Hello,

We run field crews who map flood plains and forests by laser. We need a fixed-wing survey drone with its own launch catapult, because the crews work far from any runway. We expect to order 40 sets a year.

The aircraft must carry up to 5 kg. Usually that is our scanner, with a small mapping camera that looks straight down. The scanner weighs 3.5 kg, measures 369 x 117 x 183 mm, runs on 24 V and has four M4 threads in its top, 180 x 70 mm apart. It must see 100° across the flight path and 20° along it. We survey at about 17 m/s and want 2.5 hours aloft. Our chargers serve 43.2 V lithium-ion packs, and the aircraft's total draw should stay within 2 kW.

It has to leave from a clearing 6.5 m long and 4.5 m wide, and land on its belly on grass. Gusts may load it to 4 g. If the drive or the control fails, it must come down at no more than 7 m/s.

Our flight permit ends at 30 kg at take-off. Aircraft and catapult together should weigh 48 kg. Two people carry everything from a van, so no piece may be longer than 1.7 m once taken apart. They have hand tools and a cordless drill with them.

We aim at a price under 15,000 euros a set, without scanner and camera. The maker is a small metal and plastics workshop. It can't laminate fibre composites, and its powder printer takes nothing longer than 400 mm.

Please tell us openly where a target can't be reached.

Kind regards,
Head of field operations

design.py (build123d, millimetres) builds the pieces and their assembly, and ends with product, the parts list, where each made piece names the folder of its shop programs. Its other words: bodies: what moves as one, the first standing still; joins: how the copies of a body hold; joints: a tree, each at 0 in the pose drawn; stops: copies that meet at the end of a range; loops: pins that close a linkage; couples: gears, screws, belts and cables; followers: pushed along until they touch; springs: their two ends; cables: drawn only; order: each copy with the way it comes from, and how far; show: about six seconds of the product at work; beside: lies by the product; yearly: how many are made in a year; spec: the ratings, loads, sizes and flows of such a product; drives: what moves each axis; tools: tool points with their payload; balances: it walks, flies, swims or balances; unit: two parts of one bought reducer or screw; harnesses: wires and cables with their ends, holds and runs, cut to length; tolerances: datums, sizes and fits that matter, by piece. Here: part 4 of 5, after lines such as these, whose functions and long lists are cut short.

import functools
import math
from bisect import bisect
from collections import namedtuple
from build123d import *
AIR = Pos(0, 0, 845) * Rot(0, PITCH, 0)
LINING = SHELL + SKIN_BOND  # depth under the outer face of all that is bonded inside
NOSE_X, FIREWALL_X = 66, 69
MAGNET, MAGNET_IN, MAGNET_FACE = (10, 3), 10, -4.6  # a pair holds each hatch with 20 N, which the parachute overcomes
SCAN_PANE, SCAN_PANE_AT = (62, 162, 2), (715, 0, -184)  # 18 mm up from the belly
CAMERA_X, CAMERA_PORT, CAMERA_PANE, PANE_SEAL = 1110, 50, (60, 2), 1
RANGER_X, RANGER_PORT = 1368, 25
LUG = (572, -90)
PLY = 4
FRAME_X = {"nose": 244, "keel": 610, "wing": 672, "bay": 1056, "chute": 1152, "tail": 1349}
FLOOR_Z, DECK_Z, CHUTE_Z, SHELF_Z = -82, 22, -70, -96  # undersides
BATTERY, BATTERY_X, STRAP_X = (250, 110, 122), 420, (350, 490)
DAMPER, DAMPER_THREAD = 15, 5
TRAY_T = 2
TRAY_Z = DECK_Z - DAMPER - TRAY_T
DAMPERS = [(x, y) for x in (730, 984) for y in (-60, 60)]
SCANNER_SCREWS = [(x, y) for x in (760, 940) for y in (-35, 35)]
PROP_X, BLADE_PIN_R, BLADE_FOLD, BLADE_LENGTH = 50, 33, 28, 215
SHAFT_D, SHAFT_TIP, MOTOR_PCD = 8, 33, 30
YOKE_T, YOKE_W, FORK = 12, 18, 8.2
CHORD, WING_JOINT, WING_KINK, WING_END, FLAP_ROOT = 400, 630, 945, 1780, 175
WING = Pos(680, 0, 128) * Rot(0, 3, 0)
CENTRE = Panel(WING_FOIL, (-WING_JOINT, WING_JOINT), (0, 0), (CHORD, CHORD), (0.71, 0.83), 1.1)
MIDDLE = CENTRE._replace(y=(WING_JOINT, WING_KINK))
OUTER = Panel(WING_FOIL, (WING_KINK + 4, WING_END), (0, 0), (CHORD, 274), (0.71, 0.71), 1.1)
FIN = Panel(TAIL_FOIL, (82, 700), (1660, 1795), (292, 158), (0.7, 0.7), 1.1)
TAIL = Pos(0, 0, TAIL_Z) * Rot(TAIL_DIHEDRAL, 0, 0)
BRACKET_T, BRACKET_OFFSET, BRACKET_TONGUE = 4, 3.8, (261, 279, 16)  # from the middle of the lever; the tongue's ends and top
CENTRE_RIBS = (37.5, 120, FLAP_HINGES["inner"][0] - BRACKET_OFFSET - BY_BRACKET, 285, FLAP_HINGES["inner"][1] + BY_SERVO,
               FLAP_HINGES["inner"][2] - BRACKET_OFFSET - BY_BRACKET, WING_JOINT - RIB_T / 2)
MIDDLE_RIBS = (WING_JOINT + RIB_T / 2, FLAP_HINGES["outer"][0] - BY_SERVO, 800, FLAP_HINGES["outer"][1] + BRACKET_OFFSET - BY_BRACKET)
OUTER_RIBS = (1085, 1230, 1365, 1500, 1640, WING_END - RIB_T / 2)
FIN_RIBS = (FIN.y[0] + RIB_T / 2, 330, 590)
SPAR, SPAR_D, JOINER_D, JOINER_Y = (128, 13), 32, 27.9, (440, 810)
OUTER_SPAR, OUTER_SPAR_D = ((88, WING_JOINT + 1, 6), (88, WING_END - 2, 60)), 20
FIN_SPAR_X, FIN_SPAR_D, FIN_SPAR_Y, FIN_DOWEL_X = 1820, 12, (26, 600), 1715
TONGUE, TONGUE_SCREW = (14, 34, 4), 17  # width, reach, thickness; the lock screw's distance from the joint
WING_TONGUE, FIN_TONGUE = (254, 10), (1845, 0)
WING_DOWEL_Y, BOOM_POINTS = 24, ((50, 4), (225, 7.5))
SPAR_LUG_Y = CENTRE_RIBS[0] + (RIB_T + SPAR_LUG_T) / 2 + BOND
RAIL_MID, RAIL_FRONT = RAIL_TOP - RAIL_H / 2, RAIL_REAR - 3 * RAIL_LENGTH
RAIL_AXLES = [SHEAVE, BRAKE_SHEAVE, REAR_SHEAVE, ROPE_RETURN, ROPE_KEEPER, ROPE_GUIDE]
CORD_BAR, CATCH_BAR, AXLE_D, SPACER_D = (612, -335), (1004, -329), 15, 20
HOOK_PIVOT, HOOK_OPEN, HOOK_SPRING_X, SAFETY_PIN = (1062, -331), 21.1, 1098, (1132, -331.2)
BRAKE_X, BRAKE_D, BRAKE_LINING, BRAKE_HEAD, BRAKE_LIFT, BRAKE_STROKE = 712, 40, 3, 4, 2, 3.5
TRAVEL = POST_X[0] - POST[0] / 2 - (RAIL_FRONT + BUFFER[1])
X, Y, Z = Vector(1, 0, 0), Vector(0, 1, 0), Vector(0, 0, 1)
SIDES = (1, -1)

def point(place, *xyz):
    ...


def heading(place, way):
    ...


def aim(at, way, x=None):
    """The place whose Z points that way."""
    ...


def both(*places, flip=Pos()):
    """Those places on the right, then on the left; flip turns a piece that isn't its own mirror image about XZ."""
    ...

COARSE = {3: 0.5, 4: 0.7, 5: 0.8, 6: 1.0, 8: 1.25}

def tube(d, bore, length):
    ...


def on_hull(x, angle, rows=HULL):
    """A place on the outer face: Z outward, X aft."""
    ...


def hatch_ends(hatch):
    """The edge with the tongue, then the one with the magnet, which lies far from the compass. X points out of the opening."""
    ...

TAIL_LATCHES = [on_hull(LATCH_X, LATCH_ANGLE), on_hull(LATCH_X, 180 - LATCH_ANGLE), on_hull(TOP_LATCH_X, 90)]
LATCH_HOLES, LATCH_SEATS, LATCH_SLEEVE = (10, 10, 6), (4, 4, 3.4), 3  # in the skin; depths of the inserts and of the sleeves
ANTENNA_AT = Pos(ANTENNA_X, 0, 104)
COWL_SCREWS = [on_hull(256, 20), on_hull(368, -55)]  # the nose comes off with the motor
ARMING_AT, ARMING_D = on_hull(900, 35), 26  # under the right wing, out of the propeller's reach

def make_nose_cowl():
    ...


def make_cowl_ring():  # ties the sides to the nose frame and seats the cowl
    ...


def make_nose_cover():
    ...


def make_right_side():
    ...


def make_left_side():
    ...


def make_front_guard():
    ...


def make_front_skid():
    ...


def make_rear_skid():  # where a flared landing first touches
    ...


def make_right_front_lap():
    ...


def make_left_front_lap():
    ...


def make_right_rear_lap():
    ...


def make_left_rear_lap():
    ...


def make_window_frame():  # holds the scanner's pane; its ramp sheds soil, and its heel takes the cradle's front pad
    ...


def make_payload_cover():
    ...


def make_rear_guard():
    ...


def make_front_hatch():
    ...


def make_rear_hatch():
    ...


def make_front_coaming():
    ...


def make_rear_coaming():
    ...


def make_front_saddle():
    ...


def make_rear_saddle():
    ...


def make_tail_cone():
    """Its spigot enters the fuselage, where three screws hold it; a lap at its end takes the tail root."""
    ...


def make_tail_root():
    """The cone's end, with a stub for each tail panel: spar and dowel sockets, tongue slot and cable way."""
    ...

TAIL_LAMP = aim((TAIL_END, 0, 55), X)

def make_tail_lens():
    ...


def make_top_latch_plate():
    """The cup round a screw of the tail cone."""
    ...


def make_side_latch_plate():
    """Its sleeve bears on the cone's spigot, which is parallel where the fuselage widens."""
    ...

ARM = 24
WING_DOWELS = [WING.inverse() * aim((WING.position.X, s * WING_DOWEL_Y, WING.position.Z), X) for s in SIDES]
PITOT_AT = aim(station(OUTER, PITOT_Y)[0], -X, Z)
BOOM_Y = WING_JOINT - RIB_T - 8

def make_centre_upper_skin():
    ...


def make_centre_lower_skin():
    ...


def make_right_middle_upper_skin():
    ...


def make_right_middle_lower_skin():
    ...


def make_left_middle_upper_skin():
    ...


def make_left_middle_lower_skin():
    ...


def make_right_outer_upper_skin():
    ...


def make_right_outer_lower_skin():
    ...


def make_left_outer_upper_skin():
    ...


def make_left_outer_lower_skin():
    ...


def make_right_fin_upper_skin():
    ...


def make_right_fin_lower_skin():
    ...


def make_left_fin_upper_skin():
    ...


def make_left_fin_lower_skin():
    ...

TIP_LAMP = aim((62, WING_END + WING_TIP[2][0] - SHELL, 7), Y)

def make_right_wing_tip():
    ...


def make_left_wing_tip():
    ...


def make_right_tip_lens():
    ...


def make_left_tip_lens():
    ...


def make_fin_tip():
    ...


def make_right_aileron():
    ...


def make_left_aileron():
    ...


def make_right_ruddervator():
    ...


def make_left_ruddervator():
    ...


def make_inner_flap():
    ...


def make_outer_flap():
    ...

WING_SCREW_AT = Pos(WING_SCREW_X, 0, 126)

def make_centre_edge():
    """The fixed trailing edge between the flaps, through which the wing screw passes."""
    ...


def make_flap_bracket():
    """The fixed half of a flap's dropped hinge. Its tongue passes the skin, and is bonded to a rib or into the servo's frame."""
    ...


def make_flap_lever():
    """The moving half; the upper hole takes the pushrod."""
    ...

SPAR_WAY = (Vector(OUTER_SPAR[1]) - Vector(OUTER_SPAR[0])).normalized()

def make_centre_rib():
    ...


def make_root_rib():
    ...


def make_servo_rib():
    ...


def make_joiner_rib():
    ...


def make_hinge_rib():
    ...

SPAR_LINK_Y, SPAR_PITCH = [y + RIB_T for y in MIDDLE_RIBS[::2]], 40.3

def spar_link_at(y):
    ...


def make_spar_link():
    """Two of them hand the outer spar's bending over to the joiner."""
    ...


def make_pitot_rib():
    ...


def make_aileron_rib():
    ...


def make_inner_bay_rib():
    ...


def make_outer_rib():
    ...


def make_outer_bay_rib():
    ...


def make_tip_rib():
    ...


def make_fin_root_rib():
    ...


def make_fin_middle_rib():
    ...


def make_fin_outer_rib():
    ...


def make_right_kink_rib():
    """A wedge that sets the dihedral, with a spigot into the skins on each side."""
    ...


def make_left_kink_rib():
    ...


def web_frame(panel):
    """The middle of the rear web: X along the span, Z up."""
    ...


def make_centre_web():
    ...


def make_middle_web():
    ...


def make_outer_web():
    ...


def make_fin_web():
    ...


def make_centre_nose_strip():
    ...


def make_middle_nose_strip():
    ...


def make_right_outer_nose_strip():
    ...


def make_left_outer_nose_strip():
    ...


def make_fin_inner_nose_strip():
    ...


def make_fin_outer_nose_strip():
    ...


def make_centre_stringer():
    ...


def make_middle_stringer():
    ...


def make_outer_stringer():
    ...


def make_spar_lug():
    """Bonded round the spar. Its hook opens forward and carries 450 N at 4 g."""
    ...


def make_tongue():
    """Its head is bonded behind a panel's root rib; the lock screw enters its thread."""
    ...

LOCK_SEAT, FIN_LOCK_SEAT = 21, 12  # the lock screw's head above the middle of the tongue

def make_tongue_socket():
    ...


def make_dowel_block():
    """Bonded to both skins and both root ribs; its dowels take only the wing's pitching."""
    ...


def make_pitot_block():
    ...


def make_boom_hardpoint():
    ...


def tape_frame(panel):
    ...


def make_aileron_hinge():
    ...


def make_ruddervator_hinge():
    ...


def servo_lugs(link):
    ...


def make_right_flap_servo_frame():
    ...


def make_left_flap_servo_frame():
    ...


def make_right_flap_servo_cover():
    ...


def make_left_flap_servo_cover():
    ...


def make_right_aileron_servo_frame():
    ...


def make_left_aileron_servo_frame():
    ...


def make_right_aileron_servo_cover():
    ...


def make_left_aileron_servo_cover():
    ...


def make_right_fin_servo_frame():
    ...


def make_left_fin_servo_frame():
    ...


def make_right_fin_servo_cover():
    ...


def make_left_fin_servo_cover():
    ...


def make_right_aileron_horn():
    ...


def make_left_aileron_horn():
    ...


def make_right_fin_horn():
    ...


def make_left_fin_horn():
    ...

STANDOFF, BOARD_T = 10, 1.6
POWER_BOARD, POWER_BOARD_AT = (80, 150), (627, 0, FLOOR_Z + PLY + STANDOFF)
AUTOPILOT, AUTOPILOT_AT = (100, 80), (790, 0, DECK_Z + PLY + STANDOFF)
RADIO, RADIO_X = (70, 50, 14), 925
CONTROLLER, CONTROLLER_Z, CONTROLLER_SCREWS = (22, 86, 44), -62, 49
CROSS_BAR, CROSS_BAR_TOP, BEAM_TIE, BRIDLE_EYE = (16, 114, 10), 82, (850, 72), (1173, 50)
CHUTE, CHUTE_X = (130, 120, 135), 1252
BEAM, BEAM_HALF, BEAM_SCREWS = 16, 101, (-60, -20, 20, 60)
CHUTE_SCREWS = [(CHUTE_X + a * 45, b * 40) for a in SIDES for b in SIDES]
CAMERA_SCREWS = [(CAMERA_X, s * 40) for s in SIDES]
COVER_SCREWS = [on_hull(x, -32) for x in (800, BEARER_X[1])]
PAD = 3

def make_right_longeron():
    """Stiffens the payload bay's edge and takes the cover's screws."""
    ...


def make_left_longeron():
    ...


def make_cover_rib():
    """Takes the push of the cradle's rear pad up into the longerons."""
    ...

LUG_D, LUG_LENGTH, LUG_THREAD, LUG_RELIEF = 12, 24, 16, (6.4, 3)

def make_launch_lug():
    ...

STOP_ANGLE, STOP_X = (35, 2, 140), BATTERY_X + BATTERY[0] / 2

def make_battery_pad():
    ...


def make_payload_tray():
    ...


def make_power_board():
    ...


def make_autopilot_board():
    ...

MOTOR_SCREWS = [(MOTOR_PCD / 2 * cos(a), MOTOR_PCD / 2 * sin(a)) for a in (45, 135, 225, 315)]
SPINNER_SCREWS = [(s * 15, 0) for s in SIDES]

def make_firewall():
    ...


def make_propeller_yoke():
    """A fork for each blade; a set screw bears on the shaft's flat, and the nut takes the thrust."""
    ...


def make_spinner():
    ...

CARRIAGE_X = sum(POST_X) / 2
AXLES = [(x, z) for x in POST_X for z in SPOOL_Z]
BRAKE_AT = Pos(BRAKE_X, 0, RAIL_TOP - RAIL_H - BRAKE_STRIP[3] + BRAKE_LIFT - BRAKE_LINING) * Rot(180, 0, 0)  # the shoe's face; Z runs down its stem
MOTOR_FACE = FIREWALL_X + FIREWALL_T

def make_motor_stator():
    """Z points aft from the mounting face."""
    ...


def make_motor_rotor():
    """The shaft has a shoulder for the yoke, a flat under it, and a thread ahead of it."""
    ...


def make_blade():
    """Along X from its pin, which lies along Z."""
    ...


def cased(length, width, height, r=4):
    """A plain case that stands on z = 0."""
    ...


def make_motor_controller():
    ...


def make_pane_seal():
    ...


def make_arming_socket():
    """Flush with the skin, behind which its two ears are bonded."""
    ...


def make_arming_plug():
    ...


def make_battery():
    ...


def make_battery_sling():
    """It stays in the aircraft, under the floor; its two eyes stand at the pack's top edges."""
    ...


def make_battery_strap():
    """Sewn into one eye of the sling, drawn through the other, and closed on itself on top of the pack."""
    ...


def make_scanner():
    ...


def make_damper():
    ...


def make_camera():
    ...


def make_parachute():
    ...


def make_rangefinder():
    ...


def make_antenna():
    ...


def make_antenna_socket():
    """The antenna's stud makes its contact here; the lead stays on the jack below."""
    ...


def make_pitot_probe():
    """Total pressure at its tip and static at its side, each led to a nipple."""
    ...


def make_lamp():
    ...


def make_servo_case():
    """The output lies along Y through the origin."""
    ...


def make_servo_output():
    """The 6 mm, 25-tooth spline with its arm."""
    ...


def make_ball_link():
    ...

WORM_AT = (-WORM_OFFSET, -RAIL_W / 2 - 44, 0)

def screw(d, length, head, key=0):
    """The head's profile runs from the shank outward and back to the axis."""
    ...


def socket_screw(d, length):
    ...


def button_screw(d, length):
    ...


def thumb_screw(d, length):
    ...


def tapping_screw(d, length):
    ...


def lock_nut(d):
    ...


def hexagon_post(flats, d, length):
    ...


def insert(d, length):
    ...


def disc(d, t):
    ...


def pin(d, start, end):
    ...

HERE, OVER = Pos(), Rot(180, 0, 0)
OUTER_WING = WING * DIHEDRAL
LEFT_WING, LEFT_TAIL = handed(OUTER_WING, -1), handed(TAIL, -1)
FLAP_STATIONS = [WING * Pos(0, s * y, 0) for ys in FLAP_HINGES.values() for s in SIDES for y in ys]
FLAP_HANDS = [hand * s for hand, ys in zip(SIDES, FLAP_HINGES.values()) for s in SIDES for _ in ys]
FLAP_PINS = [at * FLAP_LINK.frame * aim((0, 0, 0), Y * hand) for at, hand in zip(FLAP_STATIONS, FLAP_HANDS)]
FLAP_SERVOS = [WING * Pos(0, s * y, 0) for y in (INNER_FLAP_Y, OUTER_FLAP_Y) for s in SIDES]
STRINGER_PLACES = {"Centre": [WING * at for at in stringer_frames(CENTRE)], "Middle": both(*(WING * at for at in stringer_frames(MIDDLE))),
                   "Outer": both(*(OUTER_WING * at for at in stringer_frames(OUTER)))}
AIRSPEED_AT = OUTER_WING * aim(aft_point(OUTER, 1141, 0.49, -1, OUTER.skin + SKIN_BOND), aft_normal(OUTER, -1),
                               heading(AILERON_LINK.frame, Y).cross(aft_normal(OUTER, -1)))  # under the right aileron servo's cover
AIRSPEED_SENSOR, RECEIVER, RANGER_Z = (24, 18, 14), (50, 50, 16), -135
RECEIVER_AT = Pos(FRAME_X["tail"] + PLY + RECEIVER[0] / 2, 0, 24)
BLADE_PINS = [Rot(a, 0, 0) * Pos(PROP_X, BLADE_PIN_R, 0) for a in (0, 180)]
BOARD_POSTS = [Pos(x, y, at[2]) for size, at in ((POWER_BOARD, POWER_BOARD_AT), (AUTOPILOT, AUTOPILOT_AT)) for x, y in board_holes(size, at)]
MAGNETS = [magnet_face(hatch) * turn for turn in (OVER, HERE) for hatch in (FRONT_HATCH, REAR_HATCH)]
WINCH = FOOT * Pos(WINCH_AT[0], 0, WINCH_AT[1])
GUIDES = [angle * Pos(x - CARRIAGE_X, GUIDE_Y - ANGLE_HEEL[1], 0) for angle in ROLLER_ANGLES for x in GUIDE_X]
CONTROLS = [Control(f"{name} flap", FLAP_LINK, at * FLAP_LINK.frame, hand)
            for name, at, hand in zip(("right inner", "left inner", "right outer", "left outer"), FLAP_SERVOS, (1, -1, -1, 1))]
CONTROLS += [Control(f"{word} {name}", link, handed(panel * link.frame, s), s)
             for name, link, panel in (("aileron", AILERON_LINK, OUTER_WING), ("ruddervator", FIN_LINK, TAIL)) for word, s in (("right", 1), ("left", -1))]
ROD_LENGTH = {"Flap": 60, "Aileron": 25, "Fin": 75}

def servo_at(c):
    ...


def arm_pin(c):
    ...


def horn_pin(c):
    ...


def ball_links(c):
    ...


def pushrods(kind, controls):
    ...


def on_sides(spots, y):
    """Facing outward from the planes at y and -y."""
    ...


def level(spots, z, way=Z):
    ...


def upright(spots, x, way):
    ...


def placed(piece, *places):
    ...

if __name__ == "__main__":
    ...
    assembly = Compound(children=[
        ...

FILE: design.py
        *placed(socket_screw(4, 20), *(Pos(LUG[0], y, FLOOR_Z + PLY + STOP_ANGLE[1]) for y in BEAM_SCREWS)),  # Beam screw
        *placed(make_launch_lug(), *on_sides([LUG], BEAM_HALF)),  # Launch lug
        *placed(make_right_side()),  # Right side
        *placed(make_left_side()),  # Left side
        *placed(make_right_longeron()),  # Right longeron
        *placed(make_left_longeron()),  # Left longeron
        *placed(make_front_coaming()),  # Front coaming
        *placed(make_rear_coaming()),  # Rear coaming
        *placed(make_front_hatch()),  # Front hatch
        *placed(make_rear_hatch()),  # Rear hatch
        *placed(disc(*MAGNET), *MAGNETS),  # Hatch magnet
        *placed(make_front_guard()),  # Front guard
        *placed(make_rear_guard()),  # Rear guard
        *placed(make_right_front_lap()),  # Right front lap
        *placed(make_left_front_lap()),  # Left front lap
        *placed(make_right_rear_lap()),  # Right rear lap
        *placed(make_left_rear_lap()),  # Left rear lap
        *placed(make_front_skid()),  # Front skid
        *placed(make_rear_skid()),  # Rear skid
        *placed(make_pane_seal(), on_hull(CAMERA_X, 270) * OVER * Pos(0, 0, LINING)),  # Pane seal
        *placed(disc(*CAMERA_PANE), on_hull(CAMERA_X, 270) * OVER * Pos(0, 0, LINING + PANE_SEAL)),  # Camera pane
        *placed(make_payload_cover()),  # Payload cover
        *placed(make_window_frame()),  # Window frame
        *placed(cased(*SCAN_PANE), Pos(SCAN_PANE_AT)),  # Scanner pane
        *placed(make_cover_rib(), *(Pos(s * 15, 0, 0) for s in SIDES)),  # Cover rib
        *placed(insert(4, 6), *(at * Pos(0, 0, -2) for at in both(*COVER_SCREWS))),  # Cover insert
        *placed(button_screw(4, 8), *both(*COVER_SCREWS)),  # Cover screw
        *placed(make_front_saddle()),  # Front saddle
        *placed(make_rear_saddle()),  # Rear saddle
        *placed(thumb_screw(6, 55), WING_SCREW_AT),  # Wing screw
        *placed(make_nose_cowl()),  # Nose cowl
        *placed(make_cowl_ring()),  # Cowl ring
        *placed(insert(4, 6), *(at * Pos(0, 0, -2) for at in both(*COWL_SCREWS))),  # Cowl insert
        *placed(button_screw(4, 8), *both(*COWL_SCREWS)),  # Cowl screw
        *placed(make_nose_cover()),  # Nose cover
        *placed(make_tail_cone()),  # Tail cone
        *placed(make_tail_root()),  # Tail root
        *placed(make_tail_lens()),  # Tail lens
        *placed(make_side_latch_plate(), *TAIL_LATCHES[:2]),  # Side latch plate
        *placed(make_top_latch_plate(), TAIL_LATCHES[2]),  # Top latch plate
        *placed(insert(4, 6), *(at * Pos(0, 0, -seat) for at, seat in zip(TAIL_LATCHES, LATCH_SEATS))),  # Latch insert
        *placed(button_screw(4, 12), *(at * Pos(0, 0, 1.5) for at in TAIL_LATCHES)),  # Latch screw

        *placed(make_firewall()),  # Firewall
        *placed(make_motor_stator(), aim((MOTOR_FACE, 0, 0), X, Y)),  # Motor stator
        *placed(make_motor_rotor(), aim((MOTOR_FACE, 0, 0), X, Z)),  # Motor rotor
        *placed(socket_screw(4, 10), *upright(MOTOR_SCREWS, FIREWALL_X, -X)),  # Motor screw
        *placed(make_propeller_yoke(), Pos(PROP_X, 0, 0)),  # Propeller yoke
        *placed(screw(4, 5, [(2, 0), (0, 0)], 2), Pos(PROP_X, 0, 8.5)),  # Yoke set screw
        *placed(lock_nut(SHAFT_D), aim((PROP_X - YOKE_T / 2, 0, 0), -X)),  # Propeller nut
        *placed(make_blade(), *(at * Rot(0, 0, BLADE_FOLD) for at in BLADE_PINS)),  # Blade
        *placed(socket_screw(4, 25), *(at * Pos(0, 0, YOKE_W / 2) for at in BLADE_PINS)),  # Blade screw
        *placed(lock_nut(4), *(at * OVER * Pos(0, 0, YOKE_W / 2) for at in BLADE_PINS)),  # Blade nut
        *placed(make_spinner()),  # Spinner
        *placed(socket_screw(3, 12), *upright(SPINNER_SCREWS, PROP_X - YOKE_T / 2 - 4, -X)),  # Spinner screw
        *placed(make_motor_controller(), Pos(FRAME_X["nose"], 0, CONTROLLER_Z)),  # Motor controller
        *placed(socket_screw(3, 12), *both(aim((FRAME_X["nose"] + PLY, CONTROLLER_SCREWS, CONTROLLER_Z), X))),  # Controller screw
        *placed(lock_nut(3), *both(aim((FRAME_X["nose"] - 2, CONTROLLER_SCREWS, CONTROLLER_Z), -X))),  # Controller nut
        *placed(make_arming_socket(), ARMING_AT),  # Arming socket
        *placed(make_arming_plug(), ARMING_AT),  # Arming plug
        *placed(make_battery_pad(), *(Pos(BATTERY_X + s * 80, 0, FLOOR_Z + PLY) for s in SIDES)),  # Battery pad
        *placed(make_battery(), Pos(BATTERY_X, 0, FLOOR_Z + PLY + PAD)),  # Battery
        *placed(make_battery_sling(), *(Pos(x, 0, FLOOR_Z) for x in STRAP_X)),  # Battery sling
        *placed(make_battery_strap(), *(Pos(x, 0, FLOOR_Z) for x in STRAP_X)),  # Battery strap
        *placed(make_power_board(), Pos(POWER_BOARD_AT)),  # Power board
        *placed(make_autopilot_board(), Pos(AUTOPILOT_AT)),  # Autopilot board
        *placed(hexagon_post(5.5, 3, STANDOFF), *(at * OVER for at in BOARD_POSTS)),  # Standoff
        *placed(socket_screw(3, 8), *(at * OVER * Pos(0, 0, STANDOFF + PLY) for at in BOARD_POSTS)),  # Standoff screw
        *placed(socket_screw(3, 6), *(at * Pos(0, 0, BOARD_T) for at in BOARD_POSTS)),  # Board screw
        *placed(cased(*RADIO), Pos(RADIO_X, 0, DECK_Z + PLY)),  # Radio
        *placed(make_antenna(), ANTENNA_AT),  # Antenna
        *placed(make_antenna_socket(), ANTENNA_AT * OVER * Pos(0, 0, 5)),  # Antenna socket
        *placed(cased(*RECEIVER), RECEIVER_AT),  # Satellite receiver
        *placed(make_rangefinder(), Pos(RANGER_X, 0, RANGER_Z)),  # Rangefinder
        *placed(make_parachute(), Pos(CHUTE_X, 0, CHUTE_Z + PLY)),  # Parachute
        *placed(socket_screw(4, 10), *level(CHUTE_SCREWS, CHUTE_Z, -Z)),  # Parachute screw
        *placed(make_camera(), Pos(CAMERA_X, 0, SHELF_Z + PLY)),  # Camera
        *placed(socket_screw(4, 10), *level(CAMERA_SCREWS, SHELF_Z, -Z)),  # Camera screw
        *placed(make_payload_tray()),  # Payload tray
        *placed(make_scanner()),  # Scanner
        *placed(socket_screw(4, 10), *level(SCANNER_SCREWS, TRAY_Z + TRAY_T)),  # Scanner screw
        *placed(make_damper(), *level(DAMPERS, TRAY_Z + TRAY_T)),  # Damper
        *placed(socket_screw(4, 6), *level(DAMPERS, TRAY_Z, -Z)),  # Tray screw
        *placed(socket_screw(4, 8), *level(DAMPERS, DECK_Z + PLY)),  # Deck screw

        *placed(tube(SPAR_D, 28, 2 * WING_JOINT), WING * aim((SPAR[0], -WING_JOINT, SPAR[1]), Y)),  # Centre spar
        *placed(make_centre_rib(), *both(*(WING * Pos(0, y, 0) for y in CENTRE_RIBS))),  # Centre rib
        *placed(make_centre_web(), WING * web_frame(CENTRE)),  # Centre web
        *placed(make_centre_lower_skin(), WING),  # Centre lower skin
        *placed(make_centre_upper_skin(), WING),  # Centre upper skin
        *placed(make_centre_edge(), WING),  # Centre edge
        *placed(make_spar_lug(), *both(Pos(0, SPAR_LUG_Y, 0))),  # Spar lug
        *placed(make_centre_stringer(), *STRINGER_PLACES["Centre"]),  # Centre stringer
        *placed(make_centre_nose_strip(), *both(WING * Pos(0, (CENTRE_RIBS[0] + CENTRE_RIBS[-1]) / 2, 0))),  # Centre nose strip
        *placed(make_dowel_block(), WING),  # Dowel block
        *placed(pin(6, 0, 40), *(WING * at * Pos(0, 0, -14) for at in WING_DOWELS)),  # Wing dowel
        *placed(make_boom_hardpoint(), *both(*(WING * Pos(x, BOOM_Y, z) for x, z in BOOM_POINTS))),  # Boom hardpoint
        *placed(make_tongue_socket(), *both(WING * Pos(0, WING_JOINT - TONGUE_SCREW, 0))),  # Tongue socket
        *placed(make_tongue(), *both(WING * Pos(WING_TONGUE[0], WING_JOINT, WING_TONGUE[1]), flip=OVER), *both(TAIL * Pos(FIN_TONGUE[0], FIN.y[0], 0), flip=OVER)),  # Tongue
        *placed(thumb_screw(4, 25), *both(WING * Pos(WING_TONGUE[0], WING_JOINT - TONGUE_SCREW, WING_TONGUE[1] + LOCK_SEAT))),  # Panel lock screw
        *placed(tube(JOINER_D, 24, JOINER_Y[1] - JOINER_Y[0]), *both(WING * aim((SPAR[0], JOINER_Y[0], SPAR[1]), Y))),  # Joiner

        *placed(tube(OUTER_SPAR_D, 17, round(math.dist(*OUTER_SPAR))), *both(WING * aim(OUTER_SPAR[0], SPAR_WAY))),  # Outer spar
        *placed(make_root_rib(), *both(WING * Pos(0, MIDDLE_RIBS[0], 0))),  # Root rib
        *placed(make_servo_rib(), *both(WING * Pos(0, MIDDLE_RIBS[1], 0))),  # Servo rib
        *placed(make_joiner_rib(), *both(WING * Pos(0, MIDDLE_RIBS[2], 0))),  # Joiner rib
        *placed(make_hinge_rib(), *both(WING * Pos(0, MIDDLE_RIBS[3], 0))),  # Hinge rib
        *placed(make_spar_link(), *(at for y in SPAR_LINK_Y for at in both(WING * spar_link_at(y)))),  # Spar link
        *placed(make_right_kink_rib(), WING),  # Right kink rib
        *placed(make_left_kink_rib(), WING),  # Left kink rib
        *placed(make_pitot_rib(), *both(OUTER_WING * Pos(0, OUTER_RIBS[0], 0))),  # Pitot rib
        *placed(make_aileron_rib(), *both(OUTER_WING * Pos(0, OUTER_RIBS[1], 0))),  # Aileron rib
        *placed(make_inner_bay_rib(), *both(OUTER_WING * Pos(0, OUTER_RIBS[2], 0))),  # Inner bay rib
        *placed(make_outer_rib(), *both(OUTER_WING * Pos(0, OUTER_RIBS[3], 0))),  # Outer rib
        *placed(make_outer_bay_rib(), *both(OUTER_WING * Pos(0, OUTER_RIBS[4], 0))),  # Outer bay rib
        *placed(make_tip_rib(), *both(OUTER_WING * Pos(0, OUTER_RIBS[5], 0))),  # Tip rib
        *placed(make_middle_web(), *both(WING * web_frame(MIDDLE))),  # Middle web
        *placed(make_outer_web(), *both(OUTER_WING * web_frame(OUTER))),  # Outer web
        *placed(make_middle_stringer(), *STRINGER_PLACES["Middle"]),  # Middle stringer
        *placed(make_outer_stringer(), *STRINGER_PLACES["Outer"]),  # Outer stringer
        *placed(make_middle_nose_strip(), WING, WING * Pos(0, -sum(MIDDLE.y), 0)),  # Middle nose strip
        *placed(make_right_outer_nose_strip(), OUTER_WING),  # Right outer nose strip
        *placed(make_left_outer_nose_strip(), LEFT_WING),  # Left outer nose strip
        *placed(make_right_middle_lower_skin(), WING),  # Right middle lower skin
        *placed(make_right_middle_upper_skin(), WING),  # Right middle upper skin
        *placed(make_left_middle_lower_skin(), WING),  # Left middle lower skin
        *placed(make_left_middle_upper_skin(), WING),  # Left middle upper skin
        *placed(make_right_outer_lower_skin(), OUTER_WING),  # Right outer lower skin
        *placed(make_right_outer_upper_skin(), OUTER_WING),  # Right outer upper skin
        *placed(make_left_outer_lower_skin(), LEFT_WING),  # Left outer lower skin
        *placed(make_left_outer_upper_skin(), LEFT_WING),  # Left outer upper skin
        *placed(make_right_wing_tip(), OUTER_WING),  # Right wing tip
        *placed(make_left_wing_tip(), LEFT_WING),  # Left wing tip
        *placed(make_right_tip_lens(), OUTER_WING),  # Right tip lens
        *placed(make_left_tip_lens(), LEFT_WING),  # Left tip lens
        *placed(make_lamp(), *both(OUTER_WING * TIP_LAMP * Pos(0, 0, -1)), TAIL_LAMP),  # Lamp
        *placed(make_pitot_block(), OUTER_WING),  # Pitot block
        *placed(make_pitot_probe(), OUTER_WING * PITOT_AT),  # Pitot probe
        *placed(cased(*AIRSPEED_SENSOR, 2), AIRSPEED_AT),  # Airspeed sensor

        *placed(tube(FIN_SPAR_D, 10, FIN_SPAR_Y[1] - FIN_SPAR_Y[0]), *both(TAIL * aim((FIN_SPAR_X, FIN_SPAR_Y[0], 0), Y))),  # Fin spar
        *placed(make_fin_root_rib(), *both(TAIL * Pos(0, FIN_RIBS[0], 0))),  # Fin root rib
        *placed(make_fin_middle_rib(), *both(TAIL * Pos(0, FIN_RIBS[1], 0))),  # Fin middle rib
        *placed(make_fin_outer_rib(), *both(TAIL * Pos(0, FIN_RIBS[2], 0))),  # Fin outer rib
        *placed(make_fin_web(), *both(TAIL * web_frame(FIN))),  # Fin web
        *placed(make_fin_inner_nose_strip(), *both(TAIL, flip=OVER)),  # Fin inner nose strip
        *placed(make_fin_outer_nose_strip(), *both(TAIL, flip=OVER)),  # Fin outer nose strip
        *placed(pin(6, 0, 24), *both(TAIL * aim((FIN_DOWEL_X, FIN.y[0] - 16, 0), Y))),  # Fin dowel
        *placed(make_right_fin_lower_skin(), TAIL),  # Right fin lower skin
        *placed(make_right_fin_upper_skin(), TAIL),  # Right fin upper skin
        *placed(make_left_fin_lower_skin(), LEFT_TAIL),  # Left fin lower skin
        *placed(make_left_fin_upper_skin(), LEFT_TAIL),  # Left fin upper skin
        *placed(make_fin_tip(), *both(TAIL, flip=OVER)),  # Fin tip
        *placed(thumb_screw(4, 16), *both(TAIL * Pos(FIN_TONGUE[0], FIN.y[0] - TONGUE_SCREW, FIN_LOCK_SEAT))),  # Fin lock screw

        *placed(make_inner_flap(), *both(WING * Pos(0, (FLAP_ROOT + WING_JOINT) / 2, 0))),  # Inner flap
        *placed(make_outer_flap(), *both(WING * Pos(0, (WING_JOINT + WING_KINK) / 2, 0))),  # Outer flap
        *placed(make_flap_bracket(), *(at * Pos(0, -hand * BRACKET_OFFSET, 0) for at, hand in zip(FLAP_STATIONS, FLAP_HANDS))),  # Flap bracket
        *placed(make_flap_lever(), *FLAP_STATIONS),  # Flap lever
        *placed(socket_screw(3, 14), *(at * Pos(0, 0, 1.6) for at in FLAP_PINS)),  # Flap screw
        *placed(lock_nut(3), *(at * OVER * Pos(0, 0, BRACKET_OFFSET + BRACKET_T / 2) for at in FLAP_PINS)),  # Flap nut
        *placed(make_right_aileron(), OUTER_WING),  # Right aileron
        *placed(make_left_aileron(), LEFT_WING),  # Left aileron
        *placed(make_aileron_hinge(), *both(OUTER_WING * tape_frame(OUTER))),  # Aileron hinge
        *placed(make_right_aileron_horn(), OUTER_WING),  # Right aileron horn
        *placed(make_left_aileron_horn(), LEFT_WING),  # Left aileron horn
        *placed(make_right_ruddervator(), TAIL),  # Right ruddervator
        *placed(make_left_ruddervator(), LEFT_TAIL),  # Left ruddervator
        *placed(make_ruddervator_hinge(), *both(TAIL * tape_frame(FIN))),  # Ruddervator hinge
        *placed(make_right_fin_horn(), TAIL),  # Right fin horn
        *placed(make_left_fin_horn(), LEFT_TAIL),  # Left fin horn
        *placed(make_right_flap_servo_frame(), *FLAP_SERVOS[::3]),  # Right flap servo frame
        *placed(make_right_flap_servo_cover(), *FLAP_SERVOS[::3]),  # Right flap servo cover
        *placed(make_left_flap_servo_frame(), *FLAP_SERVOS[1:3]),  # Left flap servo frame
        *placed(make_left_flap_servo_cover(), *FLAP_SERVOS[1:3]),  # Left flap servo cover
        *placed(make_right_aileron_servo_frame(), OUTER_WING),  # Right aileron servo frame
        *placed(make_right_aileron_servo_cover(), OUTER_WING),  # Right aileron servo cover
        *placed(make_left_aileron_servo_frame(), LEFT_WING),  # Left aileron servo frame
        *placed(make_left_aileron_servo_cover(), LEFT_WING),  # Left aileron servo cover
        *placed(make_right_fin_servo_frame(), TAIL),  # Right fin servo frame
        *placed(make_right_fin_servo_cover(), TAIL),  # Right fin servo cover
        *placed(make_left_fin_servo_frame(), LEFT_TAIL),  # Left fin servo frame
        *placed(make_left_fin_servo_cover(), LEFT_TAIL),  # Left fin servo cover
        *placed(make_servo_case(), *(servo_at(c) * Rot(90 - 90 * c.hand, 0, 0) for c in CONTROLS)),  # Servo
        *placed(make_servo_output(), *(servo_at(c) * Rot(0, c.link.arm_angle, 90 - 90 * c.hand) for c in CONTROLS)),  # Servo arm
        *placed(tapping_screw(2.2, 9.5), *(c.at * Pos(x, c.hand * y, z) for c in CONTROLS for x, y, z in servo_lugs(c.link))),  # Servo screw
        *placed(make_ball_link(), *(at for c in CONTROLS for at in ball_links(c))),  # Ball link
        *pushrods("Flap", CONTROLS[:4]),  # Flap rod
        *pushrods("Aileron", CONTROLS[4:6]),  # Aileron rod
        *pushrods("Fin", CONTROLS[6:]),  # Fin rod
        *placed(socket_screw(3, 10), *(arm_pin(c) * aim(Y * 3 * c.hand, Y * c.hand) for c in CONTROLS)),  # Arm screw
        *placed(socket_screw(3, 14), *(horn_pin(c) * aim(Y * 3 * c.hand, Y * c.hand) for c in CONTROLS)),  # Horn screw
        *placed(lock_nut(3), *(horn_pin(c) * aim(Y * -6 * c.hand, Y * -c.hand) for c in CONTROLS)),  # Horn nut
    ])


# ======== Pieces
WHITE, GREY, BLACK = "#e6e7e3 paint", "#77797d paint", "#1b1c1e paint"
ALU, BLACK_ALU, STEEL, DARK, RUBBER = "#d2d4d3 anodised aluminium", "#1b1c1e anodised aluminium", "stainless steel", "black plastic", "black rubber"


def made(material, finish, names, **more):
    return {name: {"folder": name.lower().replace(" ", "_"), "material": material, "finish": finish, **more} for name in listed(names)}


def bought(names, what, finish=None, grams=None, **more):
    return {name: {"bought": what, **{k: v for k, v in (("finish", finish), ("grams", grams)) if v}, **more} for name in listed(names)}


def listed(text):
    """Names from a list such as "Post-1..4, Pin-2, * side-1", where * stands for Right and Left."""
    names = []
    for item in text.split(", "):
        stem, _, numbers = item.rpartition("-")
        first, _, last = numbers.partition("..")
        run = [f"{stem}-{n}" for n in range(int(first), int(last) + 1)] if last else [item]
        names += [name.replace("*", word) for word in (("Right", "Left") if "*" in item else ("",)) for name in run]
    return names


def thread(d, start, way, length, male=False, pitch=None):
    return {"male": male, "d": d, "pitch": pitch or COARSE[d], "from": list(start), "to": list(Vector(start) + way * length)}


SHEET_AL, BAR_AL, CARBON = "aluminium 5052-H32", "aluminium 6061-T6", dict(material="carbon fibre")
MOTOR = "brushless outrunner motor 5065, 130 KV, 12S, 2 kW"  # on a full pack the propeller takes 2.35 N m and 33 A at 6000 rpm, and pulls 50 N at 17 m/s
SERVO_UNIT = "digital wing servo 15 mm, 7.4 V, 2 N m, steel gears, magnetic encoder, 3-pin socket"
GEARBOX = "self-locking worm gearbox, size 40, 50:1"
PIECES = {
    **made("ASA", WHITE, "* side, Rear guard, Centre lower skin, Centre upper skin, * middle lower skin, * middle upper skin, * outer lower skin, * outer upper skin, * fin lower skin, * fin upper skin"),
    **made("ASA", BLACK, "Payload cover"), **made("ASA", "white plastic", "Centre nose strip, Middle nose strip, * outer nose strip"),
    **made("PA12", WHITE, "Nose cowl, Front guard, Rear skid, Front hatch, Rear hatch, Front saddle, Rear saddle, Tail cone, Tail root, Centre edge, * kink rib, * wing tip, Fin tip, * fin horn"),
    **made("PA12", GREY, "Nose cover, Side latch plate, Top latch plate, * flap servo cover, * aileron servo cover, * fin servo cover"),
    **made("PA12", BLACK, "Spinner, Front skid, Window frame, Flap bracket, Flap lever, * aileron horn"),
    **made("PA12", "white plastic", "Cowl ring, Front coaming, Rear coaming, * longeron, Dowel block, Tongue socket, Pitot block, * flap servo frame, * aileron servo frame, * fin servo frame, "
           "Fin inner nose strip, Fin outer nose strip, * front lap, * rear lap"),
    **made("resin", "#e8622d plastic", "Left tip lens"), **made("resin", "#cfe3d2 plastic", "Right tip lens"), **made("resin", "#ecebe2 plastic", "Tail lens"),
    **made("plywood", "birch", "Battery floor, Deck, Camera shelf, Chute floor, Nose frame, Keel frame, Wing frame, Bay frame, Chute frame, Tail frame, Cover rib, Centre rib, Root rib, Joiner rib, "
           "Servo rib, Hinge rib, Pitot rib, Aileron rib, Inner bay rib, Outer rib, Outer bay rib, Tip rib, Fin root rib, Fin middle rib, Fin outer rib, Centre web, Middle web, Outer web, Fin web, "
           "Centre stringer, Middle stringer, Outer stringer"),
    **made("cedar", WHITE, "* aileron, * ruddervator"),
    **made("ASA", WHITE, "Inner flap"), **made("PA12", WHITE, "Outer flap"),
    **made(BAR_AL, ALU, "Rear rail, Middle rail, Front rail, Knee, Foot, Shoe, Splice plate, Knee splice, Shoe plate, Head plate, Post, Roller angle, Winch drum, Battery stop, Firewall, "
           "Brake bridge, Hook housing, Wing hardpoint, Tongue, Boom hardpoint, Spar link, Spar lug, Riser plate, Front stop"),
    **made(BAR_AL, ALU, "Cross bar", threads=[thread(6, (0, 0, CROSS_BAR[2] / 2), -Z, CROSS_BAR[2])]),
    **made(BAR_AL, ALU, "Launch beam", threads=[thread(8, (0, s * BEAM_HALF, 0), -Y * s, 18) for s in SIDES]),
    **made(BAR_AL, BLACK_ALU, "Upper leg, Lower leg, Leg collar, Propeller yoke"),
    **made(SHEET_AL, ALU, "* cradle, Bearer, Gusset, Sole, Payload tray, * wing beam"),
    **made(SHEET_AL, BLACK_ALU, "Leg yoke"),
    **made("stainless steel 303", STEEL, "Rail axle, Wheel sleeve, Keeper sleeve, Hook axle, Carriage axle, Brake shoe"),
    **made("stainless steel 303", STEEL, "Launch lug", threads=[thread(8, (0, 0, -LUG_RELIEF[1]), -Z, LUG_THREAD - LUG_RELIEF[1], True)]),
    **made("stainless steel 420", STEEL, "Hook"), **made("stainless steel 304", STEEL, "Hook spring, Brake strip"),
    **made("acetal (POM)", DARK, "Sheave, Rear sheave, Rope roller, Hook spacer, Catch spacer, Leg plug"), **made("acetal (POM)", "white plastic", "Spool, Guide roller"),
    **made("foam", RUBBER, "Belly pad, Battery pad, Snubber, Crush keel"),
    **made("fabric", "white fabric", "Aileron hinge, Ruddervator hinge"),
    **made("FR4", "green plastic", "Power board, Autopilot board"),

    **bought("Motor stator", MOTOR, BLACK_ALU, 260, threads=[thread(4, (x, y, 0), Z, 9) for x, y in MOTOR_SCREWS]),
    **bought("Motor rotor", MOTOR, "steel", 220, threads=[thread(SHAFT_D, (0, 0, SHAFT_TIP - MOTOR_FACE), Z, 13, True)]),
    **bought("Blade", "folding carbon propeller blade 20 x 13, 8 mm root", DARK, 28, **CARBON),
    **bought("Motor controller", "brushless speed controller 12S, 60 A, with brake", BLACK_ALU, 120),
    **bought("Arming socket", "panel socket XT90, 60 V, 45 A", "yellow plastic", 12),
    **bought("Arming plug", "anti-spark loop key XT90, 60 V, 45 A", "red plastic", 16),
    **bought("Battery", "lithium-ion pack 12S7P 21700, 43.2 V, 1.35 kWh, with protection, thermistor and lifting loop", "#2b4a7a plastic", 6000),
    **bought("Battery sling", "webbing sling 27 x 390 with two eyes", "black fabric", 12, material="fabric"),
    **bought("Battery strap", "hook-and-loop strap 20 x 330", "black fabric", 6, material="fabric"),
    **bought("Scanner pane", "optical glass 62 x 162 x 2, anti-reflection coated", "clear", 50, material="glass"),
    **bought("Pane seal", "ring of double-sided foam tape 60 x 50 x 1", "black rubber", 1, material="foam"),
    **bought("Camera pane", "optical glass disc 60 x 2, anti-reflection coated", "clear", 14, material="glass"),
    **bought("Radio", "data radio 2.4 GHz, 5 V, 4 W", BLACK_ALU, 70),
    **bought("Antenna", "stub antenna 2.4 GHz with M10 contact stud", DARK, 45, threads=[thread(10, (0, 0, 0), -Z, 12, True, 0.75)]),
    **bought("Antenna socket", "bulkhead antenna mount M10 x 0.75 with SMA jack", "brass", 9, threads=[thread(10, (0, 0, 0), Z, 7.5, False, 0.75)]),
    **bought("Satellite receiver", "dual-band satellite receiver with patch antenna and compass, 5 V", DARK, 55),
    **bought("Rangefinder", "laser rangefinder 100 m, 5 V", DARK, 35),
    **bought("Parachute", "parachute canister for 30 kg at 6 m/s, self-powered trigger with fall sensor, 5 V opto input", "orange plastic", 660, threads=[thread(4, (x - CHUTE_X, y, 0), Z, 8) for x, y in CHUTE_SCREWS]),
    **bought("Camera", "mapping camera 61 MP with 35 mm lens, USB-C, 6 W", DARK, 480, threads=[thread(4, (0, y, 0), Z, 8) for _, y in CAMERA_SCREWS]),
    **bought("Scanner", "survey laser scanner with inertial unit, 24 V, 55 W", "#e0b41c paint", 3500, threads=[thread(4, (x, y, TRAY_Z), -Z, 10) for x, y in SCANNER_SCREWS]),
    **bought("Damper", "rubber buffer 15 x 15, M4 inside both ends", RUBBER, 6, threads=[thread(4, (0, 0, 0), Z, DAMPER_THREAD), thread(4, (0, 0, DAMPER), -Z, DAMPER_THREAD)]),
    **bought("Standoff", "hexagon standoff M3 x 10, tapped through", "brass", 1.6, threads=[thread(3, (0, 0, 0), Z, STANDOFF)]),
    **bought("Pitot probe", "pitot-static probe 80 mm with sleeve", "#e8622d plastic", 14),
    **bought("Airspeed sensor", "airspeed and pressure height sensor with total and static ports, 5 V, CAN", DARK, 8),
    **bought("Lamp", "signal LED 5 mm, 7.4 V 20 mA, with resistor and leads", "clear", 0.5),
    **bought("Servo", SERVO_UNIT, BLACK_ALU, 37),
    **bought("Servo arm", SERVO_UNIT, BLACK_ALU, 3, threads=[thread(3, (0, -1.5, -ARM), Y, 3)]),
    **bought("Ball link", "ball link M3", DARK, 1.2, threads=[thread(3, (7, 0, 0), X, 11)]),
    **bought("Centre spar", "carbon tube 32 x 28 x 1260", DARK, 368, **CARBON),
    **bought("Joiner", "ground carbon tube 27.9 x 24 x 370", DARK, 91, **CARBON),
    **bought("Outer spar", "carbon tube 20 x 17 x 1148", DARK, 155, **CARBON),
    **bought("Fin spar", "carbon tube 12 x 10 x 574", DARK, 31, **CARBON),
    **bought("Winch housing", GEARBOX, "aluminium", 1350), **bought("Winch output", GEARBOX, "steel", 700),
    **bought("Winch worm", GEARBOX, "blackened steel", 230), **bought("Winch cap", GEARBOX, DARK, 20),
    **bought("Winch bush", "flanged plain bush 18 x 20 x 9", DARK, 2),
    **bought("Fairlead", "flanged plain bush 10 x 12 x 7", DARK, 0.6),
    **bought("Catch inner ring, Catch outer ring, Wheel inner ring, Wheel outer ring", "BEARING 6002"),
    **bought("Brake lining", "moulded brake lining 40 x 3, friction 0.42", DARK, 8),
    **bought("Brake spring", "stack of 8 disc springs DIN 2093 B 40 in series, free length 21.2", "blackened steel", 88),
    **bought("Rail axle washer, Brake washer", "large washer ISO 7093 M6", STEEL, 2.8),
    **bought("Leg peg", "ground peg 8 x 300 with bent head, steel", "blackened steel", 42),  # grams of the part above ground
    **bought("Ground stake", "ground stake 12 x 400 with bent head, steel C45, yellow zinc", "#b9a65c zinc steel", 145),  # grams of the part above ground
    **bought("Toggle latch", "toggle latch 108 mm with catch plate", STEEL, 39), **bought("Toggle catch", "toggle latch 108 mm with catch plate", STEEL, 6),
    **bought("Joint knob", "star knob 25, stud M6 x 10", DARK, 9, threads=[thread(6, (0, 0, 0), -Z, 10, True)]),
    **bought("Leg knob", "star knob 40, stud M8 x 15", DARK, 24, threads=[thread(8, (0, 0, 0), -Z, 15, True)]),
    **bought("Index plunger", "index plunger M8, 5 mm pin", DARK, 18, threads=[thread(8, (0, 0, 0), -Z, 7, True)]),
    **bought("Leg tip", "domed rubber foot for tube 30 x 2", RUBBER, 24, material="rubber"),
    **bought("Buffer", "rubber buffer 25 x 30, stud M6", RUBBER, 24, threads=[thread(6, (0, 0, 0), -Z, 7, True)]),
    **bought("Safety pin", "detent pin 8 x 60 with ring", STEEL, 30),
    **{name: {"bought": size, "finish": STEEL} for size, names in {
        "ISO4762 M3x6": "Board screw", "ISO4762 M3x8": "Standoff screw", "ISO4762 M3x10": "Arm screw", "ISO4762 M3x12": "Spinner screw, Controller screw",
        "ISO4762 M3x14": "Flap screw, Horn screw", "ISO4762 M4x6": "Tray screw", "ISO4762 M4x8": "Deck screw", "ISO4762 M4x10": "Motor screw, Parachute screw, Camera screw, Scanner screw",
        "ISO4762 M4x16": "Hardpoint screw, Foot screw, Riser screw, Stop screw", "ISO4762 M4x20": "Beam screw", "ISO4762 M5x16": "Bridge screw", "ISO4762 M5x30": "Post screw", "ISO10642 M5x16": "Strip screw", "ISO4762 M6x16": "Bar screw",
        "ISO4762 M6x20": "Winch screw", "ISO4762 M6x35": "Axle screw", "ISO4762 M8x16": "Yoke screw", "ISO4762 M8x50": "Leg screw",
        "ISO7380 M4x8": "Cover screw, Cowl screw", "ISO7380 M4x10": "Toggle screw", "ISO7380 M4x12": "Latch screw", "ISO7380 M6x10": "Splice screw", "ISO7380 M6x16": "Rail axle screw, Hook screw, Brake screw",
        "MAGNET 10x3": "Hatch magnet", "ISO4026 M4x5": "Yoke set screw", "TAPPING 2.2x9.5": "Servo screw",
        "ISO10511 M3": "Controller nut, Flap nut, Horn nut", "ISO10511 M4": "Hardpoint nut, Blade nut, Foot nut, Riser nut, Stop nut", "ISO7040 M5": "Post nut, Strip nut", "ISO7040 M6": "Winch nut, Roller nut, Wing pin nut",
        "ISO7040 M8": "Leg nut, Propeller nut", "ISO2338 6x40": "Wing dowel", "ISO2338 6x32": "Drum pin", "ISO2338 6x24": "Fin dowel",
        "RIVET 4x4": "Toggle rivet", "RIVET 4x5.5": "Gusset rivet", "RIVET 4x8.5": "Shoe rivet", "RIVET 5x7": "Bearer rivet", "RIVET 5x5.5": "Housing rivet", "RIVET 5x6": "Angle rivet",
        **{f"ROD M3x{length}": f"{kind} rod" for kind, length in ROD_LENGTH.items()}}.items() for name in listed(names)},
    **bought("Blade screw", "ISO4762 M4x25", "blackened steel"),  # class 12.9
    **bought("Cowl insert, Cover insert, Latch insert", "INSERT M4x6"),
    **bought("Wing screw", "knurled thumb screw M6 x 55, stainless, with nylon locking patch", STEEL, 30, threads=[thread(6, (0, 0, 0), -Z, 55, True)]),
    **bought("Roller screw, Wing pin", "shoulder screw ISO 7379 8 x 12, M6", "blackened steel", 12, threads=[thread(6, (0, 0, 0), -Z, 11, True)]),
    **{name: bought(name, f"knurled thumb screw DIN 653 M{d} x {length}", ALU, grams, threads=[thread(d, (0, 0, 0), -Z, length, True)])[name]
       for name, d, length, grams in (("Panel lock screw", 4, 25, 3), ("Fin lock screw", 4, 16, 2.5))}}


# ======== Bodies, joints and drives
def at(place, *xyz):
    """A point of that frame, in the product's."""
    return [round(v, 3) for v in point(AIR * place, *(xyz or (0, 0, 0)))]


def way(vector, place=HERE):
    return [round(v, 6) for v in heading(AIR * place, Vector(vector).normalized())]


def joint(name, on, place, axis, kind="hinge", **more):
    return {"name": name, "type": kind, "on": on, "moves": name, "at": at(place), "axis": way(axis, place), **more}


def xz(spot):
    return Pos(spot[0], 0, spot[1])


FLAP_SETS = ("1..3", "4..6", "7..8", "9..10")
SURFACES = listed("Inner flap-1..2, Outer flap-1..2, * aileron-1, * ruddervator-1")
HORNS = [f"Flap lever-{numbers}" for numbers in FLAP_SETS] + listed("* aileron horn-1, * fin horn-1")
SERVO_FRAMES = listed("* flap servo frame-1, Left flap servo frame-2, Right flap servo frame-2, * aileron servo frame-1, * fin servo frame-1")
SERVO_COVERS = [name.replace("frame", "cover") for name in SERVO_FRAMES]
WHEELS = {copy: copy.lower().replace("-", " ") for copy in listed("Sheave-1..2, Rear sheave-1, Rope roller-1..3, Spool-1..4")}
WHEEL_SLEEVES = listed("Wheel sleeve-1..4, Keeper sleeve-1, Wheel sleeve-5")
MOVING = {
    "safety pin": "Safety pin-1", "hook": "Hook-1", "winch": "Winch output-1, Winch drum-1, Drum pin-1", "worm": "Winch worm-1",
    "catch roller": "Catch outer ring-1", "brake shoe": "Brake shoe-1, Brake lining-1, Brake washer-1, Brake screw-1",
    **{body: f"{copy}, Wheel outer ring-{2 * n - 1}..{2 * n}" for n, (copy, body) in enumerate(WHEELS.items(), 1)},
    **{name.lower().replace("-", " "): name for name in listed("Guide roller-1..8")},
    "propeller": "Motor rotor-1, Propeller yoke-1, Yoke set screw-1, Propeller nut-1, Blade screw-1..2, Blade nut-1..2, Spinner-1, Spinner screw-1..2",
    "blade 1": "Blade-1", "blade 2": "Blade-2"}
BLADES_OPEN = {f"blade {n}": 90 - BLADE_FOLD for n in (1, 2)}
JOINTS = [
    joint("safety pin", "launcher", xz(SAFETY_PIN), -Y, "slide", range=[0, 70], loose=True),
    joint("hook", "launcher", xz(HOOK_PIVOT), Y, range=[0, HOOK_OPEN], after={"safety pin": 70}),
    joint("worm", "launcher", WINCH * Pos(WORM_AT), Z),  # turned by a cordless drill that isn't part of the product
    joint("winch", "launcher", WINCH, Y),
    *(joint(name, "launcher", xz(spot), Y) for name, spot in zip(WHEELS.values(), RAIL_AXLES)),
    joint("carriage", "launcher", xz((CARRIAGE_X, RAIL_MID)), -X, "slide", range=[0, TRAVEL], after={"safety pin": 70, "hook": HOOK_OPEN}),
    joint("catch roller", "carriage", xz(CATCH_BAR), Y),
    joint("brake shoe", "carriage", BRAKE_AT, Z, "slide", range=[0, BRAKE_STROKE]),
    *(joint(f"spool {n}", "carriage", xz(spot), Y) for n, spot in enumerate(AXLES, 1)),
    *(joint(f"guide roller {n}", "carriage", place, Z) for n, place in enumerate(GUIDES, 1)),
    joint("aircraft", "carriage", xz(LUG), -X, "slide", range=[0, 1200], lifts_off=True, comes_out=True),
    joint("propeller", "aircraft", Pos(PROP_X, 0, 0), -X, after=BLADES_OPEN),  # the blades fly open as it starts
    *(joint(f"blade {n}", "propeller", place, Z, range=[0, 90 - BLADE_FOLD], holds_by="load") for n, place in enumerate(BLADE_PINS, 1))]
DRIVES = [{"joint": "propeller", "by": ["Motor stator-1", "Motor rotor-1"], "rated": 1.4, "peak": 2.5, "speed": 36000}]
LOOPS = []
for n, c in enumerate(CONTROLS, 1):
    rod_copy = listed("Flap rod-1..4, Aileron rod-1..2, Fin rod-1..2")[n - 1]
    MOVING.update({c.name: f"{SURFACES[n - 1]}, {HORNS[n - 1]}, Horn screw-{n}, Horn nut-{n}", f"{c.name} arm": f"Servo arm-{n}, Arm screw-{n}",
                   f"{c.name} rod": f"{rod_copy}, Ball link-{2 * n - 1}..{2 * n}"})
    travel = [0, 30] if n <= 4 else [-20, 20] if n <= 6 else [-25, 25]
    tape = {"flexes": listed("Aileron hinge-1..2, Ruddervator hinge-1..2")[n - 5]} if n > 4 else {}
    JOINTS += [joint(c.name, "aircraft", c.at, Y, range=travel, **tape), joint(f"{c.name} arm", "aircraft", servo_at(c), Y), joint(f"{c.name} rod", f"{c.name} arm", arm_pin(c), Y)]
    LOOPS.append({"between": [f"{c.name} rod", c.name], "at": at(horn_pin(c)), "axis": way(Y, c.at)})
    DRIVES.append({"joint": c.name, "by": [f"Servo-{n}", f"Servo arm-{n}"], "rated": 0.8, "peak": 2, "speed": 240 if n <= 4 else 300})


# ======== Joins
# Every metal thread without a nylon-insert nut, save those of knobs and thumb screws, has removable threadlocker
def joined(how, these, those):
    """Each of these to each of those."""
    return [[a, b, how] for a in listed(these) for b in listed(those)]


def paired(how, these, those):
    return [[a, b, how] for a, b in zip(listed(these), listed(those))]


OUTER_RIB_NAMES = ("Pitot", "Aileron", "Inner bay", "Outer", "Outer bay", "Tip")
JOINS = [
    *paired("weld", "Sole-1, Head plate-1", "Shoe-1, Front rail-1"),
    *paired("press", "Leg tip-1..2, Drum pin-1, Winch bush-1, Fairlead-1..2", "Lower leg-1..2, Winch drum-1, Foot-1, Hook housing-1, Foot-1"),
    *paired("press", "Arming plug-1", "Arming socket-1"),  # its sprung contacts hold it, and a finger pulls it out
    # Inserts are knurled and set in hot
    *paired("press", "Cowl insert-1..4", "Cowl ring-1, Front guard-1, Cowl ring-1, Front guard-1"), *joined("press", "Latch insert-1..3", "Tail cone-1"),
    *joined("press", "Cover insert-1..2", "Right longeron-1"), *joined("press", "Cover insert-3..4", "Left longeron-1"),
    *joined("stake", "Bearer rivet-1..2, Bearer rivet-5..6", "Bearer-1"), *joined("stake", "Bearer rivet-3..4, Bearer rivet-7..8", "Bearer-2"),
    *paired("glue", "Leg collar-1..2, Belly pad-1..2, Brake lining-1", "Upper leg-1..2, Bearer-1..2, Brake shoe-1"),
    *(join for n, seats in enumerate(zip(WHEELS, WHEEL_SLEEVES + listed("Carriage axle-1..4")), 1)
      for ring, seat in zip(("outer", "inner"), seats) for join in joined("press", f"Wheel {ring} ring-{2 * n - 1}..{2 * n}", seat)),
    *joined("glue", "Nose frame-1, Keel frame-1, Wing frame-1, Battery pad-1..2", "Battery floor-1"),
    *joined("glue", "Wing frame-1, Bay frame-1", "Deck-1"),
    *joined("glue", "Bay frame-1, Chute frame-1", "Camera shelf-1"),
    *joined("glue", "Chute frame-1, Tail frame-1", "Chute floor-1"),
    *joined("glue", "Wing frame-1, Bay frame-1, Chute frame-1, Tail frame-1, Battery floor-1, Deck-1, Front coaming-1, Rear coaming-1, Front saddle-1, Rear saddle-1, "
            "Cowl ring-1, Front guard-1, Rear guard-1", "* side-1"),
    *paired("glue", "* longeron-1, Side latch plate-1..2, Top latch plate-1", "* side-1, * side-1, Right side-1"),
    *paired("glue", "Firewall-1, Cowl ring-1, Arming socket-1, Keel frame-1, Tail frame-1, Antenna socket-1", "Nose cowl-1, Nose frame-1, Right side-1, Front guard-1, Rear guard-1, Rear saddle-1"),
    *joined("glue", "* wing beam-1", "Deck-1, Cross bar-1"), *paired("glue", "Wing hardpoint-1, Riser plate-1, Snubber-1..3", "Wing frame-1, Chute frame-1, Wing frame-1, Bay frame-1, Front stop-1"),
    *paired("glue", "* front lap-1, * rear lap-1", "* side-1, * side-1"), *joined("glue", "* front lap-1", "Front guard-1"), *joined("glue", "Crush keel-1..2", "Battery floor-1"),
    *joined("glue", "* rear lap-1, Bay frame-1, Chute frame-1, Pane seal-1", "Rear guard-1"), *joined("glue", "Camera pane-1", "Pane seal-1"),
    *joined("glue", "Payload cover-1, Scanner pane-1", "Window frame-1"),
    *joined("glue", "Cover rib-1..2", "Payload cover-1"), *joined("glue", "* longeron-1", "Wing frame-1, Bay frame-1"),
    *paired("glue", "Hatch magnet-1..4", "Front coaming-1, Rear coaming-1, Front hatch-1, Rear hatch-1"), *paired("magnet", "Hatch magnet-1..2", "Hatch magnet-3..4"),
    # These sit on double-sided tape, and are peeled off for service
    *paired("glue", "Radio-1, Satellite receiver-1, Rangefinder-1, Airspeed sensor-1, Nose cover-1", "Deck-1, Tail frame-1, Tail frame-1, Right outer lower skin-1, Nose cowl-1"),
    *paired("glue", "Front skid-1, Rear skid-1", "Front guard-1, Rear guard-1"),
    *([frame, cover, "glue"] for frame, cover in zip(SERVO_FRAMES, SERVO_COVERS)),
    *joined("glue", "Tail cone-1, Tail lens-1", "Tail root-1"), *joined("glue", "Lamp-3", "Tail lens-1"),
    *joined("glue", "Battery sling-1..2", "Battery floor-1"), *paired("sew", "Battery strap-1..2", "Battery sling-1..2"),
    *joined("glue", "Centre rib-1..14", "Centre spar-1, Centre lower skin-1, Centre upper skin-1, Centre web-1, Centre stringer-1..2"),
    *joined("glue", "Centre nose strip-1..2, Dowel block-1, Centre web-1", "Centre lower skin-1, Centre upper skin-1"), *joined("glue", "Centre stringer-1..2", "Centre upper skin-1"),
    *joined("glue", "Spar lug-1..2", "Centre spar-1"), *paired("glue", "Spar lug-1..2", "Centre rib-1, Centre rib-8"),
    *joined("glue", "Centre edge-1", "Centre web-1, Centre upper skin-1"),
    *joined("glue", "Centre rib-1, Centre rib-8, Wing dowel-1..2", "Dowel block-1"),
    *joined("glue", "Right outer lower skin-1, Right outer upper skin-1, Pitot probe-1", "Pitot block-1"),
    *(join for horns, surface in zip(HORNS, SURFACES) for join in joined("glue", horns, surface))]

for k, Side in enumerate(("Right", "Left"), 1):
    middle, outer, fin = (f"{Side} {name} lower skin-1, {Side} {name} upper skin-1" for name in ("middle", "outer", "fin"))
    pair, outer_ribs = f"{2 * k - 1}..{2 * k}", ", ".join(f"{name} rib-{k}" for name in OUTER_RIB_NAMES[:-1])
    JOINS += [
        *joined("glue", f"Boom hardpoint-{2 * k - 1}..{2 * k}, Tongue socket-{k}", f"Centre rib-{7 * k}"),
        *paired("glue", f"Flap bracket-{FLAP_SETS[k - 1]}, Flap bracket-{FLAP_SETS[k + 1]}",
                f"Centre rib-{7 * k - 4}, {SERVO_FRAMES[k - 1]}, Centre rib-{7 * k - 1}, {SERVO_FRAMES[k + 1]}, Hinge rib-{k}"),
        *joined("glue", SERVO_FRAMES[k - 1], f"Centre rib-{7 * k - 2}, Centre web-1"), *joined("glue", SERVO_FRAMES[k + 1], f"Servo rib-{k}, Middle web-{k}"),
        *joined("glue", f"Middle nose strip-{k}, Middle web-{k}", middle), *joined("glue", f"{Side} outer nose strip-1, Outer web-{k}", outer),
        *joined("glue", f"Fin inner nose strip-{k}, Fin outer nose strip-{k}, Fin web-{k}", fin),
        *joined("glue", f"Middle stringer-{pair}", f"{Side} middle upper skin-1, Servo rib-{k}, Joiner rib-{k}, Hinge rib-{k}"),
        *joined("glue", f"Outer stringer-{k}", f"{Side} outer upper skin-1, {outer_ribs}"),
        *joined("glue", f"{SERVO_FRAMES[k - 1]}, Flap bracket-{FLAP_SETS[k - 1]}", "Centre lower skin-1"),
        *joined("glue", f"Root rib-{k}, Servo rib-{k}, Joiner rib-{k}", f"Outer spar-{k}, Joiner-{k}, Middle web-{k}, {middle}"),
        *joined("glue", f"Hinge rib-{k}", f"Outer spar-{k}, Middle web-{k}, {middle}"),
        *joined("glue", f"Spar link-{k}, Spar link-{k + 2}", f"Outer spar-{k}, Joiner-{k}"), *paired("glue", f"Spar link-{k}, Spar link-{k + 2}", f"Root rib-{k}, Joiner rib-{k}"),
        *joined("glue", f"{Side} kink rib-1", f"Outer spar-{k}, {middle}, {outer}"),
        *joined("glue", f"{outer_ribs}, Tip rib-{k}", f"Outer spar-{k}, {outer}"), *joined("glue", outer_ribs, f"Outer web-{k}"),
        *joined("glue", f"{SERVO_FRAMES[k + 1]}, Flap bracket-{FLAP_SETS[k + 1]}", f"{Side} middle lower skin-1"),
        *joined("glue", f"{outer}, {Side} tip lens-1, Lamp-{k}", f"{Side} wing tip-1"),
        *joined("glue", f"Aileron hinge-{k}", f"{Side} outer upper skin-1, {Side} aileron-1"),
        *joined("glue", f"Fin root rib-{k}, Fin middle rib-{k}, Fin outer rib-{k}", f"Fin spar-{k}, Fin web-{k}, {fin}"),
        *joined("glue", f"Fin tip-{k}", fin),
        *joined("glue", f"Ruddervator hinge-{k}", f"{Side} fin upper skin-1, {Side} ruddervator-1"),
        *paired("glue", f"{SERVO_FRAMES[k + 3]}, {SERVO_FRAMES[k + 5]}, Tongue-{k}, Tongue-{k + 2}, Fin dowel-{k}",
                f"{Side} outer lower skin-1, {Side} fin lower skin-1, Root rib-{k}, Fin root rib-{k}, Fin root rib-{k}")]


# ======== Order of assembly
def put(names, side=None, travel=60, place=HERE, **more):
    return {"put": listed(names), **({"from": way(side, place), "travel": travel} if side else {}), **more}


def along(names, *moves, place=HERE):
    return {"put": listed(names), "path": [[round(v, 4) for v in heading(AIR * place, move)] for move in moves]}


def singly(name, places, first=1, side=Z, travel=40):
    """Each copy along its own axis."""
    return [put(f"{name}-{n}", side, travel, place) for n, place in enumerate(places, first)]


def sideways(name, count, first=1, side=Y, travel=40):
    """So many copies from the right, then as many from the left."""
    return [put(f"{name}-{first + k * count}..{first + k * count + count - 1}", side * s, travel) for k, s in enumerate(SIDES)]


def group(name, *steps):
    return {"group": name, "steps": list(steps)}


def copies_in(*steps):
    return [name for step in steps for name in (copies_in(*step["steps"]) if "group" in step else step["put"]) if name[0] != "@"]


def tongue_first(name, hatch):
    edge = hatch_ends(hatch)[0]
    return {**along(name, Vector(-5, 0, 0.3), Z * 60, place=edge), "turn": {"at": at(edge, 0, 0, -LINING), "axis": way(Y, edge), "angle": 4}}


def fit_servo(n):
    c = CONTROLS[n - 1]
    return [put(SERVO_FRAMES[n - 1], Z, 60, c.at), put(f"Servo-{n}, Servo arm-{n}", Z, 70, c.at), put(f"Servo screw-{2 * n - 1}..{2 * n}", Z, 40, c.at)]
